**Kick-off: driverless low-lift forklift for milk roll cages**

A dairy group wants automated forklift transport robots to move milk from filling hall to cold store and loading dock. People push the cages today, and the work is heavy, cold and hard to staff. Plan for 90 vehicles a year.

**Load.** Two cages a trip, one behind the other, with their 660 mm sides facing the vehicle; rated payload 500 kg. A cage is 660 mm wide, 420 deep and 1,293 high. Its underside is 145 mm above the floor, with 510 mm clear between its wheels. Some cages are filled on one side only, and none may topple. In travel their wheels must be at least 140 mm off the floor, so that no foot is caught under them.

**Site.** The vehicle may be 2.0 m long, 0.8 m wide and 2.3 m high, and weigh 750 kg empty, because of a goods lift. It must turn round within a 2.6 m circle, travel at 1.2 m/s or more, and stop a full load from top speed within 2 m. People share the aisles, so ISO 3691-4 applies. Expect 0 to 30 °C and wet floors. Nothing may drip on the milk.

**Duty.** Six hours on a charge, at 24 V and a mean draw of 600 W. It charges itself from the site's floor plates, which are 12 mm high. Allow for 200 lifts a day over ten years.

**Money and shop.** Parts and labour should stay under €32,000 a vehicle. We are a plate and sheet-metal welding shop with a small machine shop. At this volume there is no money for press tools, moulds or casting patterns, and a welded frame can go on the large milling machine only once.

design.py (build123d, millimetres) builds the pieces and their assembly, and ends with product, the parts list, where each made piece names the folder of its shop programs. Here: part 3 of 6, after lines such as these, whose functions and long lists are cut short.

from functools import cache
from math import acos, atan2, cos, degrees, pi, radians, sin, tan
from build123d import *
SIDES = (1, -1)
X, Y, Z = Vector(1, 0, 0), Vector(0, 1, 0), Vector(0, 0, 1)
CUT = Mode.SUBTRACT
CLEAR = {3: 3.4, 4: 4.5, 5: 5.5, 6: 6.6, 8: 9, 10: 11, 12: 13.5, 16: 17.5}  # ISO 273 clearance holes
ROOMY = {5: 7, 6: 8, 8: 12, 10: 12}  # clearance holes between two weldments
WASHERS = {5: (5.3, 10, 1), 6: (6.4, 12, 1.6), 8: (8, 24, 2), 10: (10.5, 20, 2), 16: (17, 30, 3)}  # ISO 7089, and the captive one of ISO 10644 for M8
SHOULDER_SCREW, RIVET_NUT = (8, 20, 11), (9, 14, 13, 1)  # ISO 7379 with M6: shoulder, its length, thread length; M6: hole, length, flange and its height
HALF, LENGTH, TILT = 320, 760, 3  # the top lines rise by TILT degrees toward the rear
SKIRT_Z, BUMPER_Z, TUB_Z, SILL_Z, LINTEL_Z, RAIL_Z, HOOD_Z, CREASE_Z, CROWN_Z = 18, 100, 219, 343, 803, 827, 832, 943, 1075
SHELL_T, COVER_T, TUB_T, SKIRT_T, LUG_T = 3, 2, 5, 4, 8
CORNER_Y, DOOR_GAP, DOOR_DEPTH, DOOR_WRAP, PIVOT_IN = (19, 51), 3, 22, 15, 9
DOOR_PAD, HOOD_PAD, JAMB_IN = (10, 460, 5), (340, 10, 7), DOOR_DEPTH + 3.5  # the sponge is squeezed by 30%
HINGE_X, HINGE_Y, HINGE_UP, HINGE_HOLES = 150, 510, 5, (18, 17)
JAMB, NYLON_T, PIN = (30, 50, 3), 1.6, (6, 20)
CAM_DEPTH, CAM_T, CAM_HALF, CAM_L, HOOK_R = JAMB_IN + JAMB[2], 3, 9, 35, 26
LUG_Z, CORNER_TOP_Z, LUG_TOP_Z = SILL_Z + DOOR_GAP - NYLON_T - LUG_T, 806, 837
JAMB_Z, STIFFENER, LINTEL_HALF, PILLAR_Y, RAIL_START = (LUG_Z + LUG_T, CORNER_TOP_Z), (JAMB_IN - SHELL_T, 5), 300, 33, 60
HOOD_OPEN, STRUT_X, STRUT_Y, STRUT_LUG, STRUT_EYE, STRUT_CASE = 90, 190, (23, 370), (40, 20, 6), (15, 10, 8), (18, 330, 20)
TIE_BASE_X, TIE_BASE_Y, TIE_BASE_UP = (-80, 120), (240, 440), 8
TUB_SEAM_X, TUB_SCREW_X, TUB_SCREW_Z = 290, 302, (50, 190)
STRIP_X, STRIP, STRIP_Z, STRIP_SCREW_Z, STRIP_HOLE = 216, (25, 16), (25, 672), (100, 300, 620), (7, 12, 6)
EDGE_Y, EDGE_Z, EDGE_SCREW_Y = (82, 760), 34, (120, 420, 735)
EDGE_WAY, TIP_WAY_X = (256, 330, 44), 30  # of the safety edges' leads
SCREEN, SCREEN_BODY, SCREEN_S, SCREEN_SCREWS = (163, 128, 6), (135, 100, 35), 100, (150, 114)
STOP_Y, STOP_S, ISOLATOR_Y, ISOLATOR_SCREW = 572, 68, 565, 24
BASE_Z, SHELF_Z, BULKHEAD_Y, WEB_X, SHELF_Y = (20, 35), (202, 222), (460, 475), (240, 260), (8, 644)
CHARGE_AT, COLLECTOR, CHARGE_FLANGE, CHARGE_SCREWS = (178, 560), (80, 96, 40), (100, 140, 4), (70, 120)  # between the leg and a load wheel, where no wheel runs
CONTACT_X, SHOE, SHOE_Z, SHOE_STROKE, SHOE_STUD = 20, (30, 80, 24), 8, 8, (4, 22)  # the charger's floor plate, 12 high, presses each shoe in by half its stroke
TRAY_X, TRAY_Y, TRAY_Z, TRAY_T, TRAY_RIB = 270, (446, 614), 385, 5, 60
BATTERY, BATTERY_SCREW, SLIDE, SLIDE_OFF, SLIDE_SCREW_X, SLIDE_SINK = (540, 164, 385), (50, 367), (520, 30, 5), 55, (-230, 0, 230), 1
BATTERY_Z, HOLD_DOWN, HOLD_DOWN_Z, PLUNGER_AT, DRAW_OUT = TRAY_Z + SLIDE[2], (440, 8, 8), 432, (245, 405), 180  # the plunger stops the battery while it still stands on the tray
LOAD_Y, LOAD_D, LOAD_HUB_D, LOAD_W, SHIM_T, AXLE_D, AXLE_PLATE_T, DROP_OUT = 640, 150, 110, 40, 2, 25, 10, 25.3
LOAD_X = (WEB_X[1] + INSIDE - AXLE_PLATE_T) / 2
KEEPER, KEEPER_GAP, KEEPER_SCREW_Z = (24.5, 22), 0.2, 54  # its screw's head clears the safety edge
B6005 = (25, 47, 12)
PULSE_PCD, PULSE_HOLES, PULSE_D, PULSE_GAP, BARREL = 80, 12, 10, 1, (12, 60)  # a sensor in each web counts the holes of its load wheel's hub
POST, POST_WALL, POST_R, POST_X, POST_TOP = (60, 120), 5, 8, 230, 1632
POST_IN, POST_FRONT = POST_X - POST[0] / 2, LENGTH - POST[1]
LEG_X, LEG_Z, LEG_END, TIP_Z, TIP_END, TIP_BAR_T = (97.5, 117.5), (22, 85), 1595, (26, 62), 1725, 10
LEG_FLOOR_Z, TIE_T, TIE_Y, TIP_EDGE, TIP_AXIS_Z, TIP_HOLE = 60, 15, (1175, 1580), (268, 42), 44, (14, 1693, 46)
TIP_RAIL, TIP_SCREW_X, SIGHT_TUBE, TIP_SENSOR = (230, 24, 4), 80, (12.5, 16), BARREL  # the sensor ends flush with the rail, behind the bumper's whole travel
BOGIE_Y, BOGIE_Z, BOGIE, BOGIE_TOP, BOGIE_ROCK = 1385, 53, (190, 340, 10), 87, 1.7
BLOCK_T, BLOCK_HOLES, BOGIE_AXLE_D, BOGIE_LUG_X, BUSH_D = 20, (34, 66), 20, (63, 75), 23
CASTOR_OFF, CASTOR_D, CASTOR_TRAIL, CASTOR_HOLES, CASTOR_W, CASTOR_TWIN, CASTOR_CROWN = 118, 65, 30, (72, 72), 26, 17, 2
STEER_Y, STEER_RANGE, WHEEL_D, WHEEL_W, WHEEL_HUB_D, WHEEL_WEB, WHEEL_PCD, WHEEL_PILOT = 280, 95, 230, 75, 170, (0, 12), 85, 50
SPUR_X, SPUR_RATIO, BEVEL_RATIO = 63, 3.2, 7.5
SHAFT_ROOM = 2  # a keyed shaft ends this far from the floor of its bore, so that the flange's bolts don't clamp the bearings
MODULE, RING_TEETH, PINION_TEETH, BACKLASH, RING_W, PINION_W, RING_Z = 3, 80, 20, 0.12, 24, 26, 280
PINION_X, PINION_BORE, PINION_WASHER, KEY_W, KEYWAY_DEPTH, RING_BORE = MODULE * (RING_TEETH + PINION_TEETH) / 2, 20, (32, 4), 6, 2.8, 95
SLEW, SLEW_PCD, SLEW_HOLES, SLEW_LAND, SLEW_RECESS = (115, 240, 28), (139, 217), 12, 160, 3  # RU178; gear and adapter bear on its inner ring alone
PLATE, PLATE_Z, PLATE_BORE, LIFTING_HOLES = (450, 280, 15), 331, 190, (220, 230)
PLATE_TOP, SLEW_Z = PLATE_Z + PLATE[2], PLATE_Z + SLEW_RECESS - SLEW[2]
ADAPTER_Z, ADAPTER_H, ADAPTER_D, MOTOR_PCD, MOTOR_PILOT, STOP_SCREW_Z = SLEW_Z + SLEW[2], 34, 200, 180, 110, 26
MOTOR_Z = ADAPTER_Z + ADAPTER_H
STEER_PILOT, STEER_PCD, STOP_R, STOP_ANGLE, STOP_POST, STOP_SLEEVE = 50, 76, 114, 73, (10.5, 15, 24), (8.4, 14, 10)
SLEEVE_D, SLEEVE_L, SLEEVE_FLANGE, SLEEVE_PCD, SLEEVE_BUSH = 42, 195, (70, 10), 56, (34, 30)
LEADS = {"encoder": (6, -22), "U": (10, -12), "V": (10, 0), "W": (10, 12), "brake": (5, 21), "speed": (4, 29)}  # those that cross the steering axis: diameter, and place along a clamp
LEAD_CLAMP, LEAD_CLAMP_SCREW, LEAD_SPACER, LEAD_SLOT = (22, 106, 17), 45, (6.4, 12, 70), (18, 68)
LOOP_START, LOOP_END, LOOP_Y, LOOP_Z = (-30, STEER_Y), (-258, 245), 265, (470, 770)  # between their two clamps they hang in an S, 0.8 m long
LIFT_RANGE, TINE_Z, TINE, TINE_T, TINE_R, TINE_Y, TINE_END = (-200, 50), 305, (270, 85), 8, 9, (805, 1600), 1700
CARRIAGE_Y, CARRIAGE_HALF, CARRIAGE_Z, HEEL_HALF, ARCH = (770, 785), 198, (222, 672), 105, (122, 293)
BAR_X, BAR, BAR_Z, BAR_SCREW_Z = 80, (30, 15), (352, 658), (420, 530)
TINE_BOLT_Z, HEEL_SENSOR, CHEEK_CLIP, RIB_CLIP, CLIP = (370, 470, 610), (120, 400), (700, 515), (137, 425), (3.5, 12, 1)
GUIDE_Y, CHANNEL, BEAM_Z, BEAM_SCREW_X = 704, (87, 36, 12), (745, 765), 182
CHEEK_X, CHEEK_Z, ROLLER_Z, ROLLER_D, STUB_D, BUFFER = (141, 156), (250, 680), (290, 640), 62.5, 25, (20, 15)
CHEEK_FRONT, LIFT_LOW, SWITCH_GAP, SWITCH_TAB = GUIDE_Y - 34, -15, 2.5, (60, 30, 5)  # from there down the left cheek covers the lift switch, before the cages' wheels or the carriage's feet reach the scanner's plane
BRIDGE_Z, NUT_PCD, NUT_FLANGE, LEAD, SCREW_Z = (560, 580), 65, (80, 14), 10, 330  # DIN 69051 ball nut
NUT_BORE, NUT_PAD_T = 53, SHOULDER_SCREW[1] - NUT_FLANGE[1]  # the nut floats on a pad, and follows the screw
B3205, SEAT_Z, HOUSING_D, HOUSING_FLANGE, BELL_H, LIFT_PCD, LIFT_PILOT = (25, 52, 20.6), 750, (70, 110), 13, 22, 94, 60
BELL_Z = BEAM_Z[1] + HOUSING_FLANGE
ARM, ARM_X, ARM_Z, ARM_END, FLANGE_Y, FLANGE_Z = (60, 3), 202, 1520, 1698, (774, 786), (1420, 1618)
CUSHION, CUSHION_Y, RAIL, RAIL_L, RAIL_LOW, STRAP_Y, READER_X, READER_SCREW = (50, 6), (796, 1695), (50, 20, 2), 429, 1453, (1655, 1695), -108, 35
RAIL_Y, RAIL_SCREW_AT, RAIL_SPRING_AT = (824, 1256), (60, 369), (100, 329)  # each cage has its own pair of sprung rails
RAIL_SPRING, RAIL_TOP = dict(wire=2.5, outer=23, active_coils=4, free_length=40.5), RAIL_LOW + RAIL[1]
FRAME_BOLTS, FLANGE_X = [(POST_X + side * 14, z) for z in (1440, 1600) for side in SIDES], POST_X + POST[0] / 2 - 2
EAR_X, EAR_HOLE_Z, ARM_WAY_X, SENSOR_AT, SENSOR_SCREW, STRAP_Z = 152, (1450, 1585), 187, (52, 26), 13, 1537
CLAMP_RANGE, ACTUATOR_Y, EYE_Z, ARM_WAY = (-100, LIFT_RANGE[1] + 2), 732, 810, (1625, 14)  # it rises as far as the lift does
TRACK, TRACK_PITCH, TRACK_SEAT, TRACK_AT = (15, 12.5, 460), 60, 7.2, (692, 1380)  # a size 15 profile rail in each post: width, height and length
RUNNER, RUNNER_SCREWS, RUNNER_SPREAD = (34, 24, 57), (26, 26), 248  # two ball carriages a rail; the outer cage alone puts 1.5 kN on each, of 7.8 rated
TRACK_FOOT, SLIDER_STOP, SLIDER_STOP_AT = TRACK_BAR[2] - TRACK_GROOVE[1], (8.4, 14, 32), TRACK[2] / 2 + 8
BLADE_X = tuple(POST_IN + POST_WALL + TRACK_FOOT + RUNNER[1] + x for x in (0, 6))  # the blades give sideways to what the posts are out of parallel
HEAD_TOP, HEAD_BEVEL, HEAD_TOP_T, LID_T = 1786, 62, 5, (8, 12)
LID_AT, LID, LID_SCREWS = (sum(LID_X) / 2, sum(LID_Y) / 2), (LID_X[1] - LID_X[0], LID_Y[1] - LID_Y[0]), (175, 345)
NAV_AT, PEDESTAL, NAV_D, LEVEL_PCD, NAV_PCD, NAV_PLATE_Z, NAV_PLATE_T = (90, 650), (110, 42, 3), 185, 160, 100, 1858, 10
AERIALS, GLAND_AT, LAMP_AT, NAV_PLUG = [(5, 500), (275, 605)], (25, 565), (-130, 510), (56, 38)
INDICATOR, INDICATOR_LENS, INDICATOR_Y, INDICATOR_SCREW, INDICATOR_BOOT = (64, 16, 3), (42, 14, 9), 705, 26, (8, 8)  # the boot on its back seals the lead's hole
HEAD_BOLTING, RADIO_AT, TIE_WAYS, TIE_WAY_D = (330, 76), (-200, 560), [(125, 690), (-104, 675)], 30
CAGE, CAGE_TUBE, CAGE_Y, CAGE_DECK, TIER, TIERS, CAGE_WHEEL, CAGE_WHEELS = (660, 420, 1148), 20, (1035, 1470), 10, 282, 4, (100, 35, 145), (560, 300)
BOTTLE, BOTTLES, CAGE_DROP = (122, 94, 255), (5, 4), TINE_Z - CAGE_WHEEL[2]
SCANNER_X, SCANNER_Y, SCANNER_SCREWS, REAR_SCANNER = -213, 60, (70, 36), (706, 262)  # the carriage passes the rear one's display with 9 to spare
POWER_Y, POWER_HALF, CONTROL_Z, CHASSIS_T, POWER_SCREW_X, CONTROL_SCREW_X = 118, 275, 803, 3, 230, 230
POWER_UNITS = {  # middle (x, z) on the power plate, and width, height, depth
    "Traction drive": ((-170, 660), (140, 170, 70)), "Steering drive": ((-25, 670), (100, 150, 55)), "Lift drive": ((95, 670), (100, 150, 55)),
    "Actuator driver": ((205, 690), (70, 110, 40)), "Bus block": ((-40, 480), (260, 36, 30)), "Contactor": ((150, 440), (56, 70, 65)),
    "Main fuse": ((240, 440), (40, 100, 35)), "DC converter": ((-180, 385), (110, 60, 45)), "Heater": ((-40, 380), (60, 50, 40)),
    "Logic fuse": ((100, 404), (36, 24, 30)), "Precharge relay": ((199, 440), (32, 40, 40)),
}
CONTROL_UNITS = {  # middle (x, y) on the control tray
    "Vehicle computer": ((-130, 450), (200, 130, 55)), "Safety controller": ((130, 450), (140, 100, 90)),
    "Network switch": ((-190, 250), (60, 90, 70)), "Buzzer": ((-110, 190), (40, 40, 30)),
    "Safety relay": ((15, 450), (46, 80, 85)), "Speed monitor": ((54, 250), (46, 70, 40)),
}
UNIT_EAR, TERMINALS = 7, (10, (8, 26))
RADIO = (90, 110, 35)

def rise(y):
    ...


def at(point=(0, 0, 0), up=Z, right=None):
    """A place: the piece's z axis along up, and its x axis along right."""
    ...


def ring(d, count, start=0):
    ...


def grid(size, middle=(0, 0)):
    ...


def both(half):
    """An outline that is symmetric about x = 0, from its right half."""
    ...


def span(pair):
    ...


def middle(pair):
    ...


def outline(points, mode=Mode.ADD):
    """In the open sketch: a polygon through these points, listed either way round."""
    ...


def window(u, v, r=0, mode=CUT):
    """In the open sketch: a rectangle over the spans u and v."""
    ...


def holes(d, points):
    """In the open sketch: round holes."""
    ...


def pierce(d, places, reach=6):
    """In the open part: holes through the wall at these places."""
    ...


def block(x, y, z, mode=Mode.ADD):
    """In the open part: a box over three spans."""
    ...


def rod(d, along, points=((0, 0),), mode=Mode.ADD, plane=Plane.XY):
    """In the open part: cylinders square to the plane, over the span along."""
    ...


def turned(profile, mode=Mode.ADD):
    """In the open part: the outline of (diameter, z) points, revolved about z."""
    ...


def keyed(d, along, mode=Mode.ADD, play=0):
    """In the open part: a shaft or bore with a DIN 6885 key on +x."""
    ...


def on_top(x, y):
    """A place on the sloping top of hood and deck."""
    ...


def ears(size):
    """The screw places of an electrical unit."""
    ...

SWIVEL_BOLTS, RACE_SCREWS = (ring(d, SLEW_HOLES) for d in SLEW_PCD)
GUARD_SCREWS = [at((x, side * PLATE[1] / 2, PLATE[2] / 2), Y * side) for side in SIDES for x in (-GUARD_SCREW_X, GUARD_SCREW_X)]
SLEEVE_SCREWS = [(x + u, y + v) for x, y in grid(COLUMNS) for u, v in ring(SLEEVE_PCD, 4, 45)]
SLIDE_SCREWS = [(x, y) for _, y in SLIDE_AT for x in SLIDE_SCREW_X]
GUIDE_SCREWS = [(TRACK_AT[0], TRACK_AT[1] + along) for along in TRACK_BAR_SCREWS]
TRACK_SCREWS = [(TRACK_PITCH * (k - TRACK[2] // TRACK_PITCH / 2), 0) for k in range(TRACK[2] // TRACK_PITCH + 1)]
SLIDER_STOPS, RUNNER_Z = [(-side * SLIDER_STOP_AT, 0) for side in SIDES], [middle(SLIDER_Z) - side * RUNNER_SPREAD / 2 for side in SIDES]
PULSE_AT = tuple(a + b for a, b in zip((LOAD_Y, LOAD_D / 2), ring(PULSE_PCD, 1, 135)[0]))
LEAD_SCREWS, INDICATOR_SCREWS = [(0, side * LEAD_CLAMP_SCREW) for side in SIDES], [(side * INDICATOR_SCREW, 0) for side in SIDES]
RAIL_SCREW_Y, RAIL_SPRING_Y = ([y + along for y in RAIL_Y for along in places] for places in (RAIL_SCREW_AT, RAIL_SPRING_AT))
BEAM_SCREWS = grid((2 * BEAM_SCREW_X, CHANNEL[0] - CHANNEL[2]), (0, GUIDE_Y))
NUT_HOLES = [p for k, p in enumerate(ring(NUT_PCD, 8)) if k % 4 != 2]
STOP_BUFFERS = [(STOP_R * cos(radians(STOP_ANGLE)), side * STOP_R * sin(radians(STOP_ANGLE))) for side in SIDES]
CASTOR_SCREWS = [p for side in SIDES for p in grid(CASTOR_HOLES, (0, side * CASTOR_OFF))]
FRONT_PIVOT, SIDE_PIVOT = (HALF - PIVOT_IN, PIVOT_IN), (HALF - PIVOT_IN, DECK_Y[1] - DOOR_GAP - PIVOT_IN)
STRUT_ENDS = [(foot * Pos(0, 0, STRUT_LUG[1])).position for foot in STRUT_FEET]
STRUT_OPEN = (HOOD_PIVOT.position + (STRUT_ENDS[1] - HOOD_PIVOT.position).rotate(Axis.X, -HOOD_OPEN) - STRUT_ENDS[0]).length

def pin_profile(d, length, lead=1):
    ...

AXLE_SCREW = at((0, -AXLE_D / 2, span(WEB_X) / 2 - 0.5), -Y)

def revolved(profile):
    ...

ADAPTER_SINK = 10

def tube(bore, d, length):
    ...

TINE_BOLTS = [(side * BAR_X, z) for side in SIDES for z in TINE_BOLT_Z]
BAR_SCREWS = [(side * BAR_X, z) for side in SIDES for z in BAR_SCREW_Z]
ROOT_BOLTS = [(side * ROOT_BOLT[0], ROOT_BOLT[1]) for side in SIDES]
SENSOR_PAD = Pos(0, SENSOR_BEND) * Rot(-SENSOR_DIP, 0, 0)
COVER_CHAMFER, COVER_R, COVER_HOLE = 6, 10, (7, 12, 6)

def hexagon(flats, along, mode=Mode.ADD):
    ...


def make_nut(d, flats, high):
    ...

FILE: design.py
def make_e_clip():
    with BuildPart() as part:
        add(tube(8, 16, 1))
        block((0, 8), (-3.25, 3.25), (0, 1), CUT)
    return part.part


def make_shoulder_screw():
    eye, width, bore = STRUT_EYE
    with BuildPart() as part:
        turned([(0, -STRUT_LUG[2]), (6, -STRUT_LUG[2]), (6, 0), (bore, 0), (bore, width + 2), (13, width + 2), (13, width + 7.5), (0, width + 7.5)])
        hexagon(4, (width + 4, width + 7.5), CUT)
    return part.part


def strut_eye():
    """In the open part: the eye of a gas spring, with its bore along x."""
    eye, width, bore = STRUT_EYE
    rod(eye, (-width / 2, width / 2), plane=Plane.YZ)
    rod(bore + 0.1, (-width / 2, width / 2), mode=CUT, plane=Plane.YZ)


def make_strut_case():
    d, length, guide = STRUT_CASE
    with BuildPart() as part:
        turned([(0, 5), (8, 5), (8, 26), (d, 26), (d, length), (8.1, length), (8.1, length - guide), (d - 2, length - guide), (d - 2, 34), (0, 34)])
        strut_eye()
    return part.part


def make_strut_rod():
    d, length, guide = STRUT_CASE
    piston = STRUT_OPEN - length + guide
    with BuildPart() as part:
        turned([(0, 5), (8, 5), (8, piston), (d - 2.1, piston), (d - 2.1, piston + 10), (0, piston + 10)])
        strut_eye()
    return part.part


def make_cable_clip():
    up, reach, t = CLIP
    with BuildPart() as part:
        block((0, reach + 6), (-5, 5), (0, t))
        rod(2 * up, (-5, 5), [(0, up)], plane=Plane.XZ)
        rod(4, (-5, 5), [(0, up)], CUT, Plane.XZ)
        rod(CLEAR[5], (0, t), [(reach, 0)], CUT)
    return part.part


def make_tie_base():
    with BuildPart() as part:
        block((-14, 14), (-14, 14), (0, 4))
        rod(9, (-2, 2), [(0, TIE_BASE_UP)], plane=Plane.XZ)
        rod(6, (-2, 2), [(0, TIE_BASE_UP)], CUT, Plane.XZ)
    return part.part


def make_buffer():
    return revolved([(0, -10), (6, -10), (6, 0), (BUFFER[0], 0), (BUFFER[0], BUFFER[1]), (0, BUFFER[1])])


def make_rivet_nut():  # drawn as it goes in, without its bulge
    d, length, flange, high = RIVET_NUT
    return revolved([(6, -high), (flange, -high), (flange, 0), (d + 0.04, 0), (d + 0.04, length - 1), (d - 1, length), (6, length)])


def make_eye_bolt():
    with BuildPart() as part:
        turned([(0, -span(SHELF_Z)), (12, -span(SHELF_Z)), (12, 0), (30, 0), (30, 6), (18, 10), (0, 10)])
        with Locations(at((0, 0, 27), X)):
            Torus(21, 6)
    return part.part


def make_index_plunger():  # pulled by its knob, it lets the battery go; its pin is drawn out
    return revolved([(0, -12), (5, -12), (5, -TRAY_T), (10, -TRAY_T), (10, 0), (14, 0), (14, 16), (12, 16), (12, 24), (21, 28), (21, 34), (0, 36)])


def make_bogie_bush():
    return revolved([(BOGIE_AXLE_D + 0.06, -2), (30, -2), (30, 0), (BUSH_D + 0.05, 0), (BUSH_D + 0.05, 11.5), (BOGIE_AXLE_D + 0.06, 11.5)])


def make_tyre(d, bore, width):
    return revolved([(bore, -width / 2), (d - 10, -width / 2), (d, 4 - width / 2), (d, width / 2 - 4), (d - 10, width / 2), (bore, width / 2)])


def make_castor_wheel():
    r, half = CASTOR_D / 2, CASTOR_W / 2
    with BuildPart() as part:
        with BuildSketch(Plane.XZ):
            with BuildLine():
                tread = ThreePointArc((r - CASTOR_CROWN, -half), (r, 0), (r - CASTOR_CROWN, half))
                Polyline(tread @ 1, (7.53, half), (7.53, -half), tread @ 0)
            make_face()
        revolve(axis=Axis.Z)
    return part.part


def make_grommet(d, wall):
    return revolved([(d - 4, -wall - 2), (d, -wall - 2), (d + 2, -wall), (d, -wall), (d, 0), (d + 6, 0), (d + 6, 2), (d - 4, 2)])


def make_castor_plate():
    with BuildPart() as part:
        block((-45, 45), (-45, 45), (-7, 0))
        rod(40.2, (-7, -2), mode=CUT)
        rod(6, (-7, 0), grid(CASTOR_HOLES), CUT)
    return part.part


def make_castor_fork():
    axle = CASTOR_D / 2 - BOGIE_TOP + BOGIE[2]
    with BuildPart() as part:
        rod(40, (-8, -2))
        rod(76, (-11, -7.5))
        for x in ((31, 36), (-36, -31)):
            block(x, (-10, CASTOR_TRAIL + 13), (axle - 12, -8))
        block((-36, 36), (-10, CASTOR_TRAIL + 13), (-11, -7.5))
        rod(15, (-33, 33), [(CASTOR_TRAIL, axle)], plane=Plane.YZ)
        rod(22, (CASTOR_W / 2 + 0.5 - CASTOR_TWIN, CASTOR_TWIN - CASTOR_W / 2 - 0.5), [(CASTOR_TRAIL, axle)], plane=Plane.YZ)
    return part.part


# Bought units of the drive

HEAD_Z, AXLE_Z = (236, 272), WHEEL_D / 2
BRAKE_Z, BRAKE_H = MOTOR_Z + 200, 50
BRAKE_THREAD, BRAKE_HOLES = (BRAKE_H - 16, BRAKE_H), [(LOOP_START[0], y) for x, y in LEAD_SCREWS]
OUTPUT_THREAD = [RING_Z + PINION_WASHER[1] - PLATE_TOP + depth for depth in (0, 16)]
INPUT_BEARING, PLANET_CARRIER = (55, (290, 303)), (56, (45, 60))  # by these the wheel's and the lift's gearbox hold their own hollow shafts endwise


def make_gear_housing():
    with BuildPart() as part:
        with BuildSketch(Plane.XY.offset(HEAD_Z[0])):
            Circle(85)
            with Locations((SPUR_X, 0)):
                Circle(58)
        extrude(amount=span(HEAD_Z))
        rod(170, (HEAD_Z[1], RING_Z))
        turned([(0, RING_Z), (RING_BORE - 0.08, RING_Z), (RING_BORE - 0.08, SLEW_Z + 8), (RING_BORE - 4, SLEW_Z + 10), (0, SLEW_Z + 10)])
        block((42, 108), (-42, 42), (AXLE_Z + 60, HEAD_Z[0]))
        for d, x in ((176, (42, 104)), (84, (28, 42)), (96, (104, 130))):
            rod(d, x, [(0, AXLE_Z)], plane=Plane.YZ)
        for d, x in ((62, (28, 58)), (160, (50, 97)), (62, (97, 122))):
            rod(d, x, [(0, AXLE_Z)], CUT, Plane.YZ)
        rod(102, (244, 268), [(SPUR_X, 0)], CUT)
        rod(25.2, (AXLE_Z + 50, 244), [(SPUR_X, 0)], CUT)
        rod(38.2, (244, SLEW_Z + 10), mode=CUT)
        rod(INPUT_BEARING[0] + 0.2, INPUT_BEARING[1], mode=CUT)
        rod(8, (RING_Z - 15, RING_Z), SWIVEL_BOLTS, CUT)
    return part.part


def make_gear_input():
    with BuildPart() as part:
        rod(2 * SPUR_X / (1 + SPUR_RATIO) - 0.4, (244, 270))
        rod(38, (270, 330))
        rod(*INPUT_BEARING)
        keyed(24, (290 - SHAFT_ROOM, 330), CUT, 0.04)
    return part.part


def make_gear_layshaft():
    return revolved([(0, AXLE_Z + 55), (15, AXLE_Z + 55), (20, AXLE_Z + 75), (25, AXLE_Z + 77), (25, 246), (95.6, 246), (95.6, 266), (0, 266)])


def make_wheel_shaft():
    face = WHEEL_WEB[1]
    with BuildPart() as part:
        turned([(0, face - 8), (WHEEL_PILOT - 0.04, face - 8), (WHEEL_PILOT - 0.04, face), (110, face), (110, face + 14), (30, face + 14), (30, 78), (106, 78), (110, SPUR_X + 8), (150, SPUR_X + 10.5), (150, 90), (44, 90), (44, 103), (30, 103), (30, 121), (0, 121)])
        rod(12, (face, face + 14), ring(WHEEL_PCD, 5), CUT)
    return part.part


def make_slewing_inner():
    with BuildPart() as part:
        add(tube(SLEW[0], 176, SLEW[2]))
        rod(CLEAR[8], (0, SLEW[2]), SWIVEL_BOLTS, CUT)
    return part.part


def make_slewing_outer():
    with BuildPart() as part:
        add(tube(176.1, SLEW[1], SLEW[2]))
        with Locations(at(up=-Z)), PolarLocations(SLEW_PCD[1] / 2, SLEW_HOLES):
            CounterBoreHole(CLEAR[8] / 2, 7, 9)
    return part.part


def make_traction_motor():
    with BuildPart() as part:
        turned([(24.1, -3.5), (MOTOR_PILOT - 0.04, -3.5), (MOTOR_PILOT - 0.04, 0), (ADAPTER_D, 0), (ADAPTER_D, 12), (150, 12), (150, 194), (138, 200), (24.1, 200), (24.1, 176), (91, 176), (91, 24), (24.1, 24)])
        block((-108, -70), (-35, 35), (130, 195))
        rod(CLEAR[8], (0, 12), ring(MOTOR_PCD, 4, 45), CUT)
    return part.part


def make_traction_brake():  # its lever frees the wheel of a dead vehicle
    with BuildPart() as part:
        add(tube(24.5, 130, BRAKE_H))
        block((60, 103), (-8, 8), (20, 28))
        rod(10, (28, 110), [(95, 0)])
        rod(22, (100, 130), [(95, 0)])
        rod(6, BRAKE_THREAD, BRAKE_HOLES, CUT)
    return part.part


def make_lead_clamp():  # its rubber inserts grip the leads
    with BuildPart() as part:
        with BuildSketch():
            RectangleRounded(*LEAD_CLAMP[:2], 4)
            holes(CLEAR[6], LEAD_SCREWS)
            for d, y in LEADS.values():
                holes(d, [(0, y)])
        extrude(amount=LEAD_CLAMP[2])
    return part.part


def make_traction_rotor():
    with BuildPart() as part:
        keyed(24, (290 - MOTOR_Z, 330 - MOTOR_Z))
        turned([(0, 330 - MOTOR_Z), (24, 330 - MOTOR_Z), (24, 35), (90, 35), (90, 165), (24, 165), (24, 245), (10, 245), (10, 275), (0, 275)])
    return part.part


def gearmotor(flange, pilot, pcd, screw, gearbox, motor, length, bore):
    """A planetary gearbox with its servo motor, standing on its flange."""
    with BuildPart() as part:
        turned([(bore, -3.5), (pilot - 0.04, -3.5), (pilot - 0.04, 0), (flange, 0), (flange, 10), (gearbox, 10), (gearbox, 85), (motor, 85), (motor, length - 35), (motor - 8, length - 35), (motor - 8, length), (0, length), (0, 60), (bore, 60)])
        rod(CLEAR[screw], (0, 10), ring(pcd, 4, 45), CUT)
        rod(20, (0, motor / 2 + 18), [(0, length - 60), (0, length - 20)], plane=Plane.XZ)
    return part.part


def make_steering_gearmotor():
    return gearmotor(92, STEER_PILOT, STEER_PCD, 6, 60, 62, 230, 26.1)


def make_steering_output():
    shoulder = RING_Z - 1 + PINION_W - PLATE_TOP
    with BuildPart() as part:
        rod(26, (shoulder, 60))
        keyed(PINION_BORE - 0.02, (OUTPUT_THREAD[0], shoulder), play=-0.02)
        rod(6, OUTPUT_THREAD, mode=CUT)
    return part.part


def make_lift_gearmotor():
    with BuildPart() as part:
        add(gearmotor(HOUSING_D[1], LIFT_PILOT, LIFT_PCD, 8, 72, 80, 270, 34.1))
        rod(PLANET_CARRIER[0] + 0.1, PLANET_CARRIER[1], mode=CUT)
    return part.part

def make_lift_output():
    with BuildPart() as part:
        rod(34, (-8, 60))
        rod(*PLANET_CARRIER)
        keyed(18, (-8, SEAT_Z + 85 + SHAFT_ROOM - BELL_Z - BELL_H), CUT, 0.04)
    return part.part


def make_ball_screw():
    with BuildPart() as part:
        rod(32, (SCREW_Z, SEAT_Z))
        rod(B3205[0], (SEAT_Z, SEAT_Z + 32))
        rod(18, (SEAT_Z + 32, SEAT_Z + 42))
        keyed(18, (SEAT_Z + 42, SEAT_Z + 85))
    return part.part


def make_ball_nut():
    d, high = NUT_FLANGE
    with BuildPart() as part:
        turned([(32.1, -high), (d, -high), (d, 0), (50, 0), (50, 66), (32.1, 66)])
        rod(CLEAR[8], (-high, 0), NUT_HOLES, CUT)
    return part.part


def make_roller_stub():
    with BuildPart() as part:
        turned([(0, -14), (STUB_D - 1, -14), (STUB_D - 0.02, -13.5), (STUB_D - 0.02, 0), (42, 0), (42, 28), (20, 28), (20, 29.7), (0, 29.7)])
        rod(12, (-14, 8), mode=CUT)
    return part.part


def make_actuator_case():
    with BuildPart() as part:
        turned([(0, -12), (38, -12), (38, 400), (20.1, 400), (20.1, 155), (0, 155)])
        pierce(10.1, [at(up=X)], 20)
    return part.part


def make_actuator_rod():
    return revolved([(0, -260), (20, -260), (20, 0), (10, 0), (10, 14), (0, 14)])


def track_section(play=0):
    """The section of the profile rail, with the waist that its carriages grip."""
    half, high = TRACK[0] / 2 + play, TRACK[1] + play
    return both([(half, 0), (half, 3.5), (half - 2, 5.5), (half - 2, 7.5), (half, 9.5), (half, 11), (half - 1.5, high)])


def make_guide_rail():
    with BuildPart() as part:
        with BuildSketch(Plane.YZ):
            outline(track_section())
        extrude(amount=TRACK[2] / 2, both=True)
        with Locations(*[(*p, TRACK[1]) for p in TRACK_SCREWS]):
            CounterBoreHole(CLEAR[4] / 2, 3.75, TRACK[1] - TRACK_SEAT)
    return part.part


def make_guide_carriage():  # its balls are left out
    width, high, length = RUNNER
    with BuildPart() as part:
        with BuildSketch(Plane.YZ):
            window((-width / 2, width / 2), (4.5, high), mode=Mode.ADD)
            outline(track_section(0.03), CUT)
        extrude(amount=length / 2, both=True)
        rod(4, (high - 6, high), grid(RUNNER_SCREWS), CUT)
    return part.part


# Bought sensors, controls and fittings


def make_safety_scanner():
    with BuildPart() as part:
        with BuildSketch():
            RectangleRounded(102, 104, 10)
        extrude(amount=-100)
        rod(5, (-12, 0), grid(SCANNER_SCREWS, (0, -8)), CUT)
    return part.part


def make_scanner_display():
    return revolved([(0, 0), (38, 0), (38, 2), (34, 3), (0, 3)])


def make_scanner_window():
    return revolved([(0, -100), (82, -100), (96, -146), (90, -152), (0, -152)])


def make_navigation_scanner():
    with BuildPart() as part:
        turned([(0, 0), (NAV_D, 0), (NAV_D, 9), (130, 13), (118, 45), (92, 96), (92, 100), (0, 100)])
        rod(7, (9, 15), ring(144, 3, 30))  # the heads of its housing screws
        rod(8, (9, 32), ring(160, 1, 255))  # its breather
        rod(5, (0, 9), ring(NAV_PCD, 3), CUT)
        rod(14, (NAV_PLUG[0], NAV_D / 2), [(0, NAV_PLUG[1])], CUT, Plane.YZ)
    return part.part


def make_navigation_window():
    return revolved([(0, 100), (94, 100), (110, 158), (106, 162), (0, 162)])


def make_scanner_plug():
    return revolved([(0, 0), (14, 0), (14, 8), (20, 8), (20, 24), (16, 24), (16, 42), (10, 50), (0, 50)])


def make_aerial():
    return revolved([(0, -8), (10, -8), (10, 0), (16, 0), (15, 20), (7, 138), (4, 142), (0, 142)])


def make_gland():
    with BuildPart() as part:
        turned([(8, -8), (16, -8), (16, 0), (15.2, 0), (15.2, 5.5), (21.2, 5.5), (21.2, 19), (15.2, 25), (8, 25)])
        add(make_nut(8, 19, 3.5))
    return part.part


def operator(profile):
    """In the open part: the head of a panel switch on its M22 shank."""
    turned([(0, -16), (22, -16), (22, 0), *profile])


def make_lamp():
    return revolved([(0, -16), (22, -16), (22, 0), (30, 0), (30, 14), (0, 14)])


def make_lamp_dome():
    with BuildPart() as part:
        rod(34, (14, 35))
        fillet(part.edges().group_by(Axis.Z)[-1], 15)
    return part.part


def make_indicator():
    with BuildPart() as part:
        for length, width, high in (INDICATOR, INDICATOR_LENS):
            with BuildSketch():
                SlotOverall(length, width)
            extrude(amount=high)
        fillet(part.edges().group_by(Axis.Z)[-1], 4)
        rod(INDICATOR_BOOT[0] - 0.2, (-INDICATOR_BOOT[1], 0))
        rod(CLEAR[3], (0, INDICATOR[2]), INDICATOR_SCREWS, CUT)
    return part.part


def make_stop_button():
    return revolved([(0, -16), (22, -16), (22, 0), (30, 0), (30, 10), (26, 12), (40, 34), (38, 39), (26, 42), (0, 43)])


def make_push_button():
    with BuildPart() as part:
        operator([(30, 0), (30, 10), (24, 11), (24, 13), (0, 14)])
        block((-15, 15), (-15, 28), (0, 2))
    return part.part


def make_selector():
    with BuildPart() as part:
        operator([(30, 0), (30, 10), (25, 13), (0, 13)])
        block((-15, 15), (-15, 28), (0, 2))
        block((-3, 3), (-13, 13), (10, 26))
    return part.part


def make_key_switch():
    with BuildPart() as part:
        operator([(30, 0), (30, 9), (20, 12), (20, 20), (0, 20)])
        block((-1, 1), (-5, 5), (14, 20), CUT)
    return part.part


def make_socket():
    return revolved([(0, -24), (22, -24), (22, 0), (28, 0), (28, 3), (24, 3), (24, 16), (20, 18), (0, 18)])


def make_contact_block():
    with BuildPart() as part:
        block((-15, 15), (-17, 17), (-42, 0))
        rod(22, (-16, 0), mode=CUT)
    return part.part


def make_legend_plate():
    with BuildPart() as part:
        with BuildSketch():
            RectangleRounded(30, 18, 2)
        extrude(amount=2)
    return part.part


def make_screen():
    with BuildPart() as part:
        with BuildSketch():
            RectangleRounded(*SCREEN[:2], 4)
        extrude(amount=SCREEN[2])
        Box(*SCREEN_BODY, align=(Align.CENTER, Align.CENTER, Align.MAX))
        block((-59, 59), (-45, 45), (SCREEN[2] - 2, SCREEN[2]), CUT)
        rod(4, (0, 5), grid(SCREEN_SCREWS), CUT)
    return part.part


def make_screen_glass():
    with BuildPart() as part:
        block((-59, 59), (-45, 45), (SCREEN[2] - 2, SCREEN[2] - 0.5))
    return part.part


def make_isolator():
    with BuildPart() as part:
        block((-35, 35), (-28, 28), (-70, 0))
        turned([(0, 0), (20, 0), (20, 34), (8, 34), (8, 48), (0, 48)])
        rod(10, (-84, -70), [(side * 20, 0) for side in SIDES])
        rod(5, (-15, 0), [(side * ISOLATOR_SCREW, 0) for side in SIDES], CUT)
    return part.part


def make_isolator_knob():
    return revolved([(8, 0), (30, 0), (34, 4), (34, 28), (50, 32), (50, 44), (46, 47), (0, 47), (0, 16), (8, 16)])


def make_lock():
    with BuildPart() as part:
        turned([(14.1, -20), (22, -20), (22, 0), (29, 0), (29, 2), (24, 5), (17.1, 5), (17.1, -2), (14.1, -2)])
        with Locations((0, 0, -14)):  # the quarter turn of the insert's lug
            Cylinder(9.2, 5, 110, rotation=(0, 0, -10), align=None, mode=CUT)
    return part.part


def make_lock_insert():
    with BuildPart() as part:
        turned([(0, -CAM_DEPTH), (14, -CAM_DEPTH), (14, -2), (17, -2), (17, 4), (0, 4)])
        with Locations((0, 0, -13.5)):
            Cylinder(9, 4, 20, rotation=(0, 0, -10), align=None)
        block((-4, 4), (-4, 4), (-CAM_DEPTH - CAM_T + 0.3, -CAM_DEPTH))
        block((-6, 6), (-1.5, 1.5), (0, 4), CUT)
        rod(5, (-CAM_DEPTH - CAM_T, -CAM_DEPTH + 8), mode=CUT)
    return part.part


def make_lock_cam():
    with BuildPart() as part:
        with BuildSketch():
            window((-CAM_HALF, CAM_L), (-CAM_HALF, CAM_HALF), 6, Mode.ADD)
        extrude(amount=CAM_T)
        chamfer(part.edges().group_by(Axis.Z)[-1], 1.8)  # the lead-in that draws the door onto its pad
        block((-4.05, 4.05), (-4.05, 4.05), (0, CAM_T), CUT)
    return part.part


def make_hook_cam():
    polar = lambda r, a: ring(2 * r, 1, a)[0]
    with BuildPart() as part:
        with BuildSketch():
            with BuildLine():
                ThreePointArc(*[polar(CAM_L, a) for a in (64, 100, 142)])
                Polyline(polar(CAM_L, 142), polar(7, 220), polar(7, 40), polar(HOOK_R, 115))
                ThreePointArc(*[polar(HOOK_R, a) for a in (115, 100, 82)])
                Polyline(polar(HOOK_R, 82), polar(HOOK_R + 2.5, 64), polar(CAM_L, 64))  # the lead-in that draws the hood onto its pad
            make_face()
            Circle(CAM_HALF)
            Rectangle(8.1, 8.1, mode=CUT)
        extrude(amount=CAM_T)
    return part.part


def hinge_leaf(way):
    """A leaf of the hood's hinge: the fixed one (+1) has the outer knuckles and the pin."""
    with BuildPart() as part:
        block((-30, 30), (way * 5.2, way * 27), (0, 4))
        for x in [(-30, -12), (12, 30)] if way > 0 else [(-11.8, 11.8)]:
            rod(9.6, x, [(0, HINGE_UP)], plane=Plane.YZ)
            block(x, (0, way * 6), (0.2, 4))
        rod(5 if way > 0 else 5.05, (-30, 30), [(0, HINGE_UP)], Mode.ADD if way > 0 else CUT, Plane.YZ)
        with Locations(*[(side * HINGE_HOLES[0], way * HINGE_HOLES[1], 4) for side in SIDES]):
            CounterSinkHole(CLEAR[5] / 2, 5.6, counter_sink_angle=90)
    return part.part


def make_edge_rail():
    with BuildPart() as part:
        with BuildSketch(Plane.XZ.offset(-EDGE_Y[0])):
            outline(both([(8, 0), (8, 2), (9, 2.5), (8, 4)]))
        extrude(amount=-span(EDGE_Y))
        with Locations(*[(0, y, 4) for y in EDGE_SCREW_Y]):
            CounterSinkHole(CLEAR[4] / 2, 4.5, counter_sink_angle=90)
    return part.part


def make_safety_edge():
    with BuildPart() as part:
        with BuildSketch(Plane.XZ.offset(-EDGE_Y[0])):
            window((-13, 13), (0, 14), mode=Mode.ADD)
            with Locations((0, 13)):
                Circle(13)
            outline(both([(8, 0), (8, 2), (9, 2.5), (8, 4)]), CUT)
        extrude(amount=-span(EDGE_Y))
    return part.part


TIP_RAIL_SECTION = both([(TIP_RAIL[1] / 2, 0), (TIP_RAIL[1] / 2, 2), (TIP_RAIL[1] / 2 + 1, 2.5), (TIP_RAIL[1] / 2, TIP_RAIL[2])])


def make_tip_rail():
    with BuildPart() as part:
        with BuildSketch(Plane.YZ):
            outline(TIP_RAIL_SECTION)
        extrude(amount=TIP_RAIL[0] / 2, both=True)
        pierce(SIGHT_TUBE[0], [Pos()])
        pierce(CLEAR[6], [Pos(TIP_WAY_X, 0)])
        with Locations(*[(side * TIP_SCREW_X, 0, TIP_RAIL[2]) for side in SIDES]):
            CounterSinkHole(CLEAR[5] / 2, 5.6, counter_sink_angle=90)
    return part.part


def make_tip_edge():
    length, d = TIP_EDGE
    with BuildPart() as part:
        with BuildSketch(Plane.YZ):
            window((-17, 17), (0, 12), mode=Mode.ADD)
            with Locations((0, d / 2 + 1)):
                Circle(d / 2)
            outline(TIP_RAIL_SECTION, CUT)
        extrude(amount=length / 2, both=True)
        rod(SIGHT_TUBE[1], (0, d + 2), mode=CUT)
    return part.part


def make_barrel_sensor(d, length):
    return revolved(pin_profile(d, length))


def make_load_sensor():
    with BuildPart() as part:
        block((-22, 22), (-20, 20), (0, 30))
        rod(CLEAR[4], (0, 30), [(0, side * SENSOR_SCREW) for side in SIDES], CUT)
        rod(14, (30, 34), [(side * 12, 0) for side in SIDES])
    return part.part


def make_reader():
    with BuildPart() as part:
        with BuildSketch():
            RectangleRounded(96, 50, 6)
        extrude(amount=-48)
        rod(CLEAR[5], (-11, 0), [(side * READER_SCREW, 0) for side in SIDES], CUT)
        rod(11, (-48, -11), [(side * READER_SCREW, 0) for side in SIDES], CUT)
    return part.part


def make_unit(size):  # an electrical unit on its base plate, with a terminal strip along two sides
    w, h, depth = size
    with BuildPart() as part:
        block((-w / 2, w / 2), (-h / 2 - 2 * UNIT_EAR, h / 2 + 2 * UNIT_EAR), (0, 4))
        block((-w / 2, w / 2), (-h / 2, h / 2), (4, depth))
        if h > 100:
            with Locations((0, 10, depth)), GridLocations(14, 0, w // 14 - 1, 1):
                Box(7, h - 40, 16, mode=CUT)
        for side in SIDES:
            block((side * (w / 2 - 4), side * (2 * UNIT_EAR + 2 - w / 2)), (side * h / 2, side * (h / 2 + TERMINALS[0])), TERMINALS[1])
        rod(CLEAR[5], (0, 4), ears(size), CUT)
    return part.part


def make_battery():
    (w, d, h), (groove, catch, ear) = BATTERY, (z - BATTERY_Z for z in (HOLD_DOWN_Z, PLUNGER_AT[1], BATTERY_SCREW[1]))
    with BuildPart() as part:
        block((-w / 2, w / 2), (-d / 2, d / 2), (0, h))
        for side in SIDES:  # grooves for the hold-down rails
            block((-w / 2, w / 2), (side * d / 2, side * (d / 2 - HOLD_DOWN[1])), (groove - 2, groove + HOLD_DOWN[2] + 6), CUT)
        block((PLUNGER_AT[0] - DRAW_OUT - 2.5, PLUNGER_AT[0] + 8), (-d / 2, 8 - d / 2), (catch - 4, catch + 4), CUT)
        block((w / 2, w / 2 + 4), (-65, 65), (ear - 14, 35))
        pierce(ROOMY[6], [at((w / 2, side * BATTERY_SCREW[0], ear), X) for side in SIDES])
        block((w / 2, w / 2 + 22), (-55, 55), (300, 325))
        block((w / 2 - 1, w / 2 + 12), (-40, 40), (300, 325), CUT)
        block((w / 2 - 130, w / 2 - 15), (-d / 2 - 24, -d / 2), (175, 235))
    return part.part


SHOE_TOP, COLLECTOR_TOP = SHOE_Z + SHOE[2], BASE_Z[0] + COLLECTOR[2]
SHOE_THREAD = [COLLECTOR_TOP + z for z in SHOE_STUD]


def make_charging_plate():  # the collector's housing, with a pocket for each shoe and its springs
    low = BASE_Z[0] - CHARGE_FLANGE[2]
    with BuildPart() as part:
        for (w, d, h), z in ((CHARGE_FLANGE, low), (COLLECTOR, BASE_Z[0])):
            with BuildSketch(Plane.XY.offset(z)):
                RectangleRounded(w, d, 5)
            extrude(amount=h)
        with Locations(*[at((*p, low), -Z) for p in grid(CHARGE_SCREWS)]):
            CounterSinkHole(CLEAR[6] / 2, 6.8, counter_sink_angle=90)
        with Locations(*[(side * CONTACT_X, 0) for side in SIDES]):
            block((-SHOE[0] / 2 - 0.2, SHOE[0] / 2 + 0.2), (-SHOE[1] / 2 - 0.2, SHOE[1] / 2 + 0.2), (low, SHOE_TOP + SHOE_STROKE), CUT)
            rod(12.2, (low, COLLECTOR_TOP), mode=CUT)
    return part.part


def make_charging_contact():  # ramped at both ends, to ride up onto the floor plate either way
    half = SHOE[1] / 2
    with BuildPart() as part:
        with BuildSketch(Plane.YZ):
            outline(both([(half - 18, SHOE_Z), (half, SHOE_Z + SHOE_STROKE), (half, SHOE_TOP)]))
        extrude(amount=SHOE[0] / 2, both=True)
        turned([(0, SHOE_TOP), (12, SHOE_TOP), (12, COLLECTOR_TOP), (20, COLLECTOR_TOP), (20, SHOE_THREAD[0]), (8, SHOE_THREAD[0]), (8, SHOE_THREAD[1]), (0, SHOE_THREAD[1])])
    return part.part


# The load: bought


def make_roll_cage():
    (w, d, h), bar = CAGE, CAGE_TUBE
    with BuildPart() as part:
        with BuildSketch(*[Plane.XZ.offset(y) for y in pair((d / 2 - bar, d / 2))]):
            window((-w / 2, w / 2), (-45, h), 45, Mode.ADD)
            window((bar - w / 2, w / 2 - bar), (-45, h - bar), 25)
            window((-w / 2, w / 2), (-45, -bar))
        extrude(amount=bar)
        sides = (w / 2 - bar / 2, bar / 2 - w / 2)
        rod(5, (5, TIER + 5), [(x, 60 * k) for x in sides for k in range(-2, 3)])
        with Locations(*[(0, 0, k * TIER) for k in range(TIERS)]):
            block((2 - w / 2, w / 2 - 2), (2 - d / 2, d / 2 - 2), (0, CAGE_DECK))
            rod(5, (5 - w / 2, w / 2 - 5), [(bar / 2 - d / 2, share * TIER) for share in (0.3, 0.65)], plane=Plane.YZ)
        rod(5, (5 - d / 2, d / 2 - 5), [(x, (k + 0.5) * TIER) for x in sides for k in range(1, TIERS)], plane=Plane.XZ)
        for side in SIDES:
            for z in (1 - bar, h - 45 - bar):
                block((side * (w / 2 - 1), side * (w / 2 - bar + 1)), (2 - d / 2, d / 2 - 2), (z, z + bar))
        with Locations(*grid(CAGE_WHEELS)):
            axle = CAGE_WHEEL[0] / 2 - CAGE_WHEEL[2]
            block((-24, 24), (-35, 35), (axle - 12, 0))
            block((-19, 19), (-35, 35), (axle - 12, axle + CAGE_WHEEL[0] / 2 + 5), CUT)
            rod(12, (-20, 20), [(0, axle)], plane=Plane.YZ)
    return part.part


def make_milk_bottles():
    w, d, h = BOTTLE
    with BuildPart() as bottle:
        with BuildSketch() as foot:
            RectangleRounded(w - 4, d - 4, 20)
        extrude(amount=0.6 * h)
        with BuildSketch(Plane.XY.offset(0.6 * h)):
            add(foot.sketch)
        with BuildSketch(Plane.XY.offset(h - 25)):
            RectangleRounded(64, 50, 20)
        loft()
        rod(40, (h - 25, h))
    with BuildPart() as part:
        Box(w * BOTTLES[0], d * BOTTLES[1], 1, align=(Align.CENTER, Align.CENTER, Align.MIN))
        with GridLocations(w, d, *BOTTLES):
            add(bottle.part)
    return part.part


# Places


def lengthwise(x, y=0, z=0):
    """For a plate drawn in side elevation: its thickness runs from x toward +x."""
    return at((x, y, z), X, Y)


def crosswise(y, x=0, z=0):
    """For a plate drawn in front elevation: its thickness runs from y toward the nose."""
    return at((x, y, z), -Y, X)


def pair(x):
    """The left faces of two plates that lie over the span x, right and left."""
    return [x[0], -x[1]]


def handed(place, t):
    """The places of a plate of thickness t on the right, and turned over on the left."""
    return [place, place * at((0, 0, t), -Z, -X)]


FLIP = Rot(180, 0, 0)
STEER = Pos(0, STEER_Y)
WHEEL = at((0, STEER_Y, AXLE_Z), X)
STEER_MOTOR = Pos(PINION_X, STEER_Y, PLATE_TOP)
HALF_TOOTH = Rot(0, 0, 180 / PINION_TEETH)
PINION_AT = Pos(PINION_X, STEER_Y, RING_Z - 1) * HALF_TOOTH
LIFT = Pos(0, GUIDE_Y)
LOAD_WHEELS = [at((side * LOAD_X, LOAD_Y, LOAD_D / 2), X * side) for side in SIDES]
BEARING_SEATS = [wheel * Pos(0, 0, z) for wheel in LOAD_WHEELS for z in (LOAD_W / 2 - B6005[2], -LOAD_W / 2)]
LOAD_AXLES = [at((side * (WEB_X[0] + 0.5), LOAD_Y, LOAD_D / 2), X * side, Y * side) for side in SIDES]
PIVOT_SCREWS = [at((side * LEG_X[1], BOGIE_Y + side * y, BOGIE_Z), X * side) for side in SIDES for y in BLOCK_HOLES]
TIP = at((0, TIP_END + TIP_BAR_T, TIP_AXIS_Z), Y)
CASTORS = [Pos(0, BOGIE_Y + side * CASTOR_OFF, BOGIE_TOP - BOGIE[2]) for side in SIDES]
CASTOR_WHEELS = [at((twin * CASTOR_TWIN, BOGIE_Y + side * CASTOR_OFF + CASTOR_TRAIL, CASTOR_D / 2), X) for side in SIDES for twin in SIDES]
BALL_NUT = LIFT * Pos(0, 0, BRIDGE_Z[0] - NUT_PAD_T)
ROLLERS = [at((side * (CHEEK_X[1] + SHIM_T), GUIDE_Y, z), X * side) for side in SIDES for z in ROLLER_Z]
HINGE_PINS = [(*FRONT_PIVOT, LUG_Z, CORNER_TOP_Z), *[(side * SIDE_PIVOT[0], SIDE_PIVOT[1], LUG_Z, LUG_TOP_Z) for side in SIDES]]
EDGES = [at((side * HALF, 0, EDGE_Z), X * side, Z * -side) for side in SIDES]
SCANNERS = [Pos(SCANNER_X, SCANNER_Y, SHELF_Z[0]), at((0, *REAR_SCANNER), Z, -X)]
BATTERY_EARS = [lengthwise(TRAY_X + 4, middle(TRAY_Y) + side * BATTERY_SCREW[0], BATTERY_SCREW[1]) for side in SIDES]
CAGES = [Pos(0, y, TINE_Z) for y in CAGE_Y]
NAV = Pos(*NAV_AT, NAV_PLATE_Z + NAV_PLATE_T)
PEDESTAL_TOP = HEAD_TOP + PEDESTAL[1]
LEVELS = [Pos(NAV_AT[0] + x, NAV_AT[1] + y) for x, y in ring(LEVEL_PCD, 3, 60)]
SENSOR_BRACKET = crosswise(FLANGE_Y[0], -EAR_X - 4, EAR_HOLE_Z[0])
LOAD_SENSOR = SENSOR_BRACKET * SENSOR_PAD * Pos(*SENSOR_AT) * FLIP
STRUT_WAY, STRUT_MIDDLE = (STRUT_ENDS[1] - STRUT_ENDS[0]).normalized(), STRUT_X - STRUT_EYE[1] / 2 - 1
STRUT_SCREWS = [at(end + X * side * STRUT_X, X * -side) for end in STRUT_ENDS for side in SIDES]
CLIPS = [at((CHEEK_X[0], *CHEEK_CLIP), -X, Y), at((RIB_CLIP[0], TRAY_Y[1] + TRAY_T, RIB_CLIP[1]), Y, X)]
TIE_BASES = [on_top(x, y) * Pos(0, 0, -COVER_T) * FLIP for x in TIE_BASE_X for y in TIE_BASE_Y]
STIFFENER_X = HALF - SHELL_T - STIFFENER[0] / 2
STIFFENERS = [*[at((side * STIFFENER_X, PILLAR_Y, middle(JAMB_Z)), Y, Z) for side in SIDES],
              *[at((side * STIFFENER_X, RAIL_START, RAIL_Z + rise(RAIL_START)), Z.rotate(Axis.X, TILT)) * Pos(0, span(JAMB_Z) / 2, -STIFFENER[1]) * Rot(0, 0, 90) for side in SIDES]]
DOOR_PADS = [crosswise(JAMB_IN, JAMB_IN + JAMB[0] / 2 - HALF, middle(JAMB_Z)), *[at((side * (HALF - JAMB_IN), CORNER_Y[1] + DOOR_GAP + 1, middle(JAMB_Z)), X * side) for side in SIDES]]
FLANGE_GLAND = crosswise(FLANGE_Y[0], ARM_WAY_X, ARM_Z)
EYE_PINS = [at((side * POST_IN, ACTUATOR_Y, EYE_Z), X * side, Y) for side in SIDES]
GUIDE_BARS = [at((side * (POST_IN + POST_WALL), *TRACK_AT), X * side, Z) for side in SIDES]
TRACKS = [p * Pos(0, 0, TRACK_FOOT) for p in GUIDE_BARS]
RUNNERS = [p * Pos(z - TRACK_AT[1], 0) for p in TRACKS for z in RUNNER_Z]
CONTACTS = [Pos(CHARGE_AT[0] + side * CONTACT_X, CHARGE_AT[1]) for side in SIDES]
WHEEL_SENSORS = [at((side * (LOAD_X - LOAD_W / 2 - PULSE_GAP), *PULSE_AT), X * -side) for side in SIDES]
SWITCH_SEAT, LIFT_SWITCH = (crosswise(y, -middle(CHEEK_X), CHEEK_Z[0] + LIFT_LOW) for y in (GUIDE_Y - CHANNEL[0] / 2, CHEEK_FRONT - SWITCH_GAP))
LEAD_CLAMPS = [Pos(*LOOP_START, BRAKE_Z + BRAKE_H + LEAD_SPACER[2]), Pos(*LOOP_END, CONTROL_Z)]
FRAME_SEATS = [at((side * x, FLANGE_Y[1], z), Y) for side in SIDES for x, z in FRAME_BOLTS]
RAILS = [at((side * ARM_X, y, RAIL_TOP - RAIL[1] / 2), Y) for side in SIDES for y in RAIL_Y]
RAIL_NUTS, RAIL_SPRINGS = ([(side * ARM_X, y) for side in SIDES for y in places] for places in (RAIL_SCREW_Y, RAIL_SPRING_Y))
STRIP_SCREWS = [at((side * STRIP_X, LENGTH + STRIP[1] - STRIP_HOLE[2], z), Y) for side in SIDES for z in STRIP_SCREW_Z]
POST_SCREWS = [crosswise(POST_FRONT - CHASSIS_T, side * CONTROL_SCREW_X, CONTROL_Z + 22) for side in SIDES]
UNITS = {
    **{name: (crosswise(POWER_Y, *place), size) for name, (place, size) in POWER_UNITS.items()},
    **{name: (Pos(*place, CONTROL_Z), size) for name, (place, size) in CONTROL_UNITS.items()},
    "Radio": (Pos(*RADIO_AT, POST_TOP + SHELL_T), RADIO),
}
unit_screws = lambda names: [UNITS[name][0] * Pos(*p, 4) for name in names for p in ears(UNITS[name][1])]
up = lambda z, points, origin=Pos(): [origin * Pos(*p, z) for p in points]
down = lambda z, points, origin=Pos(): [origin * Pos(*p, z) * FLIP for p in points]
CAP_SCREW, BUTTON, SUNK, BOLT, SHOULDER, CAPTIVE = "ISO4762", "ISO7380", "ISO10642", "ISO4017", "ISO7379", "ISO10644"
washed = lambda d, seats: [p * Pos(0, 0, WASHERS[d][2]) for p in seats]
behind_sheet = lambda t, places: [p * Pos(0, 0, -t) * FLIP for p in places]
LID_SEATS, BEAM_SEATS = up(HEAD_TOP + sum(LID_T) - COVER_HOLE[2], grid(LID_SCREWS, LID_AT)), up(BEAM_Z[1], BEAM_SCREWS)
SCREWS = {  # standard, thread, length, and the place of each head; every screw that goes into metal takes medium thread lock, and those named so must not go without
    "Thread-locked axle screw": (SUNK, 6, 40, [p * AXLE_SCREW for p in LOAD_AXLES]),
    "Thread-locked keeper screw": (BUTTON, 6, 12, [at((side * HALF, LOAD_Y, KEEPER_SCREW_Z), X * side) for side in SIDES]),
    "Tub screw": (BUTTON, 6, 12, [at((side * TUB_SCREW_X, LENGTH, z), Y) for side in SIDES for z in TUB_SCREW_Z]),
    "Slide screw": (SUNK, 4, 10, up(BATTERY_Z - SLIDE_SINK, SLIDE_SCREWS)),
    "Castor screw": (SUNK, 6, 16, up(BOGIE_TOP, CASTOR_SCREWS, Pos(0, BOGIE_Y))),
    "Pivot screw": (SUNK, 10, 40, PIVOT_SCREWS),
    "Tip screw": (SUNK, 5, 12, up(TIP_RAIL[2], [(side * TIP_SCREW_X, 0) for side in SIDES], TIP)),
    "Contact screw": (SUNK, 6, 16, down(BASE_Z[0] - CHARGE_FLANGE[2], grid(CHARGE_SCREWS, CHARGE_AT))),
    "Thread-locked wheel bolt": (BOLT, 12, 25, down(WHEEL_WEB[0], ring(WHEEL_PCD, 5), WHEEL)),
    "Race screw": (CAP_SCREW, 8, 30, down(SLEW_Z + 9, RACE_SCREWS, STEER)),

    "Sleeve screw": (CAP_SCREW, 6, 20, down(PLATE_Z - SLEEVE_FLANGE[1], SLEEVE_SCREWS, STEER)),
    "Thread-locked guard screw": (BUTTON, 5, 10, [STEER * Pos(0, 0, PLATE_Z) * p * Pos(0, 0, COVER_T) for p in GUARD_SCREWS]),
    "Swivel bolt": (CAP_SCREW, 8, 90, up(MOTOR_Z - ADAPTER_SINK, SWIVEL_BOLTS, STEER)),
    "Motor screw": (CAP_SCREW, 8, 25, up(MOTOR_Z + 12, ring(MOTOR_PCD, 4, 45), STEER)),
    "Stop screw": (CAP_SCREW, 8, 20, [at((-ADAPTER_D / 2 - STOP_SLEEVE[2], STEER_Y, ADAPTER_Z + STOP_SCREW_Z), -X)]),
    "Buffer screw": (CAP_SCREW, 10, 35, up(PLATE_TOP + STOP_POST[2], STOP_BUFFERS, STEER)),
    "Steering screw": (CAP_SCREW, 6, 20, up(10, ring(STEER_PCD, 4, 45), STEER_MOTOR)),
    "Thread-locked pinion screw": (SUNK, 6, 16, [PINION_AT * FLIP]),
    "Motor clamp screw": (CAP_SCREW, 6, 100, up(LEAD_CLAMP[2], LEAD_SCREWS, LEAD_CLAMPS[0])),
    "Tray clamp screw": (CAP_SCREW, 6, 25, up(LEAD_CLAMP[2], LEAD_SCREWS, LEAD_CLAMPS[1])),
    "Tine bolt": (SUNK, 12, 35, [at((x, TINE_Y[0], z), Y) for x, z in TINE_BOLTS]),
    "Root bolt": (CAP_SCREW, 8, 25, [crosswise(CARRIAGE_Y[0], *p) for p in ROOT_BOLTS]),
    "Bar screw": (SUNK, 6, 25, [at((x, TINE_Y[0] + BAR[1], z), Y) for x, z in BAR_SCREWS]),
    "Thread-locked clip screw": (CAP_SCREW, 5, 6, [p * Pos(CLIP[1], 0, CLIP[2]) for p in CLIPS]),
    "Thread-locked roller screw": (CAP_SCREW, 12, 25, behind_sheet(SHIM_T + span(CHEEK_X) + 8, ROLLERS)),
    "Thread-locked nut screw": (SHOULDER, 6, SHOULDER_SCREW[2], down(BRIDGE_Z[0], NUT_HOLES, LIFT)),
    "Beam screw": (CAP_SCREW, 6, 30, washed(6, BEAM_SEATS)),
    "Lift bolt": (CAP_SCREW, 8, 60, up(BELL_Z + BELL_H + 10, ring(LIFT_PCD, 4, 45), LIFT)),
    "Guide screw": (SUNK, 6, 12, [at((side * POST_IN, *p), X * -side) for side in SIDES for p in GUIDE_SCREWS]),
    "Guide rail screw": (CAP_SCREW, 4, 16, [p for track in TRACKS for p in up(TRACK_SEAT, TRACK_SCREWS, track)]),
    "Guide carriage screw": (CAP_SCREW, 4, 10, [p for runner in RUNNERS for p in up(RUNNER[1] + span(BLADE_X), grid(RUNNER_SCREWS), runner)]),
    "Slider stop screw": (BUTTON, 8, 40, [p for track in TRACKS for p in up(SLIDER_STOP[2], SLIDER_STOPS, track)]),
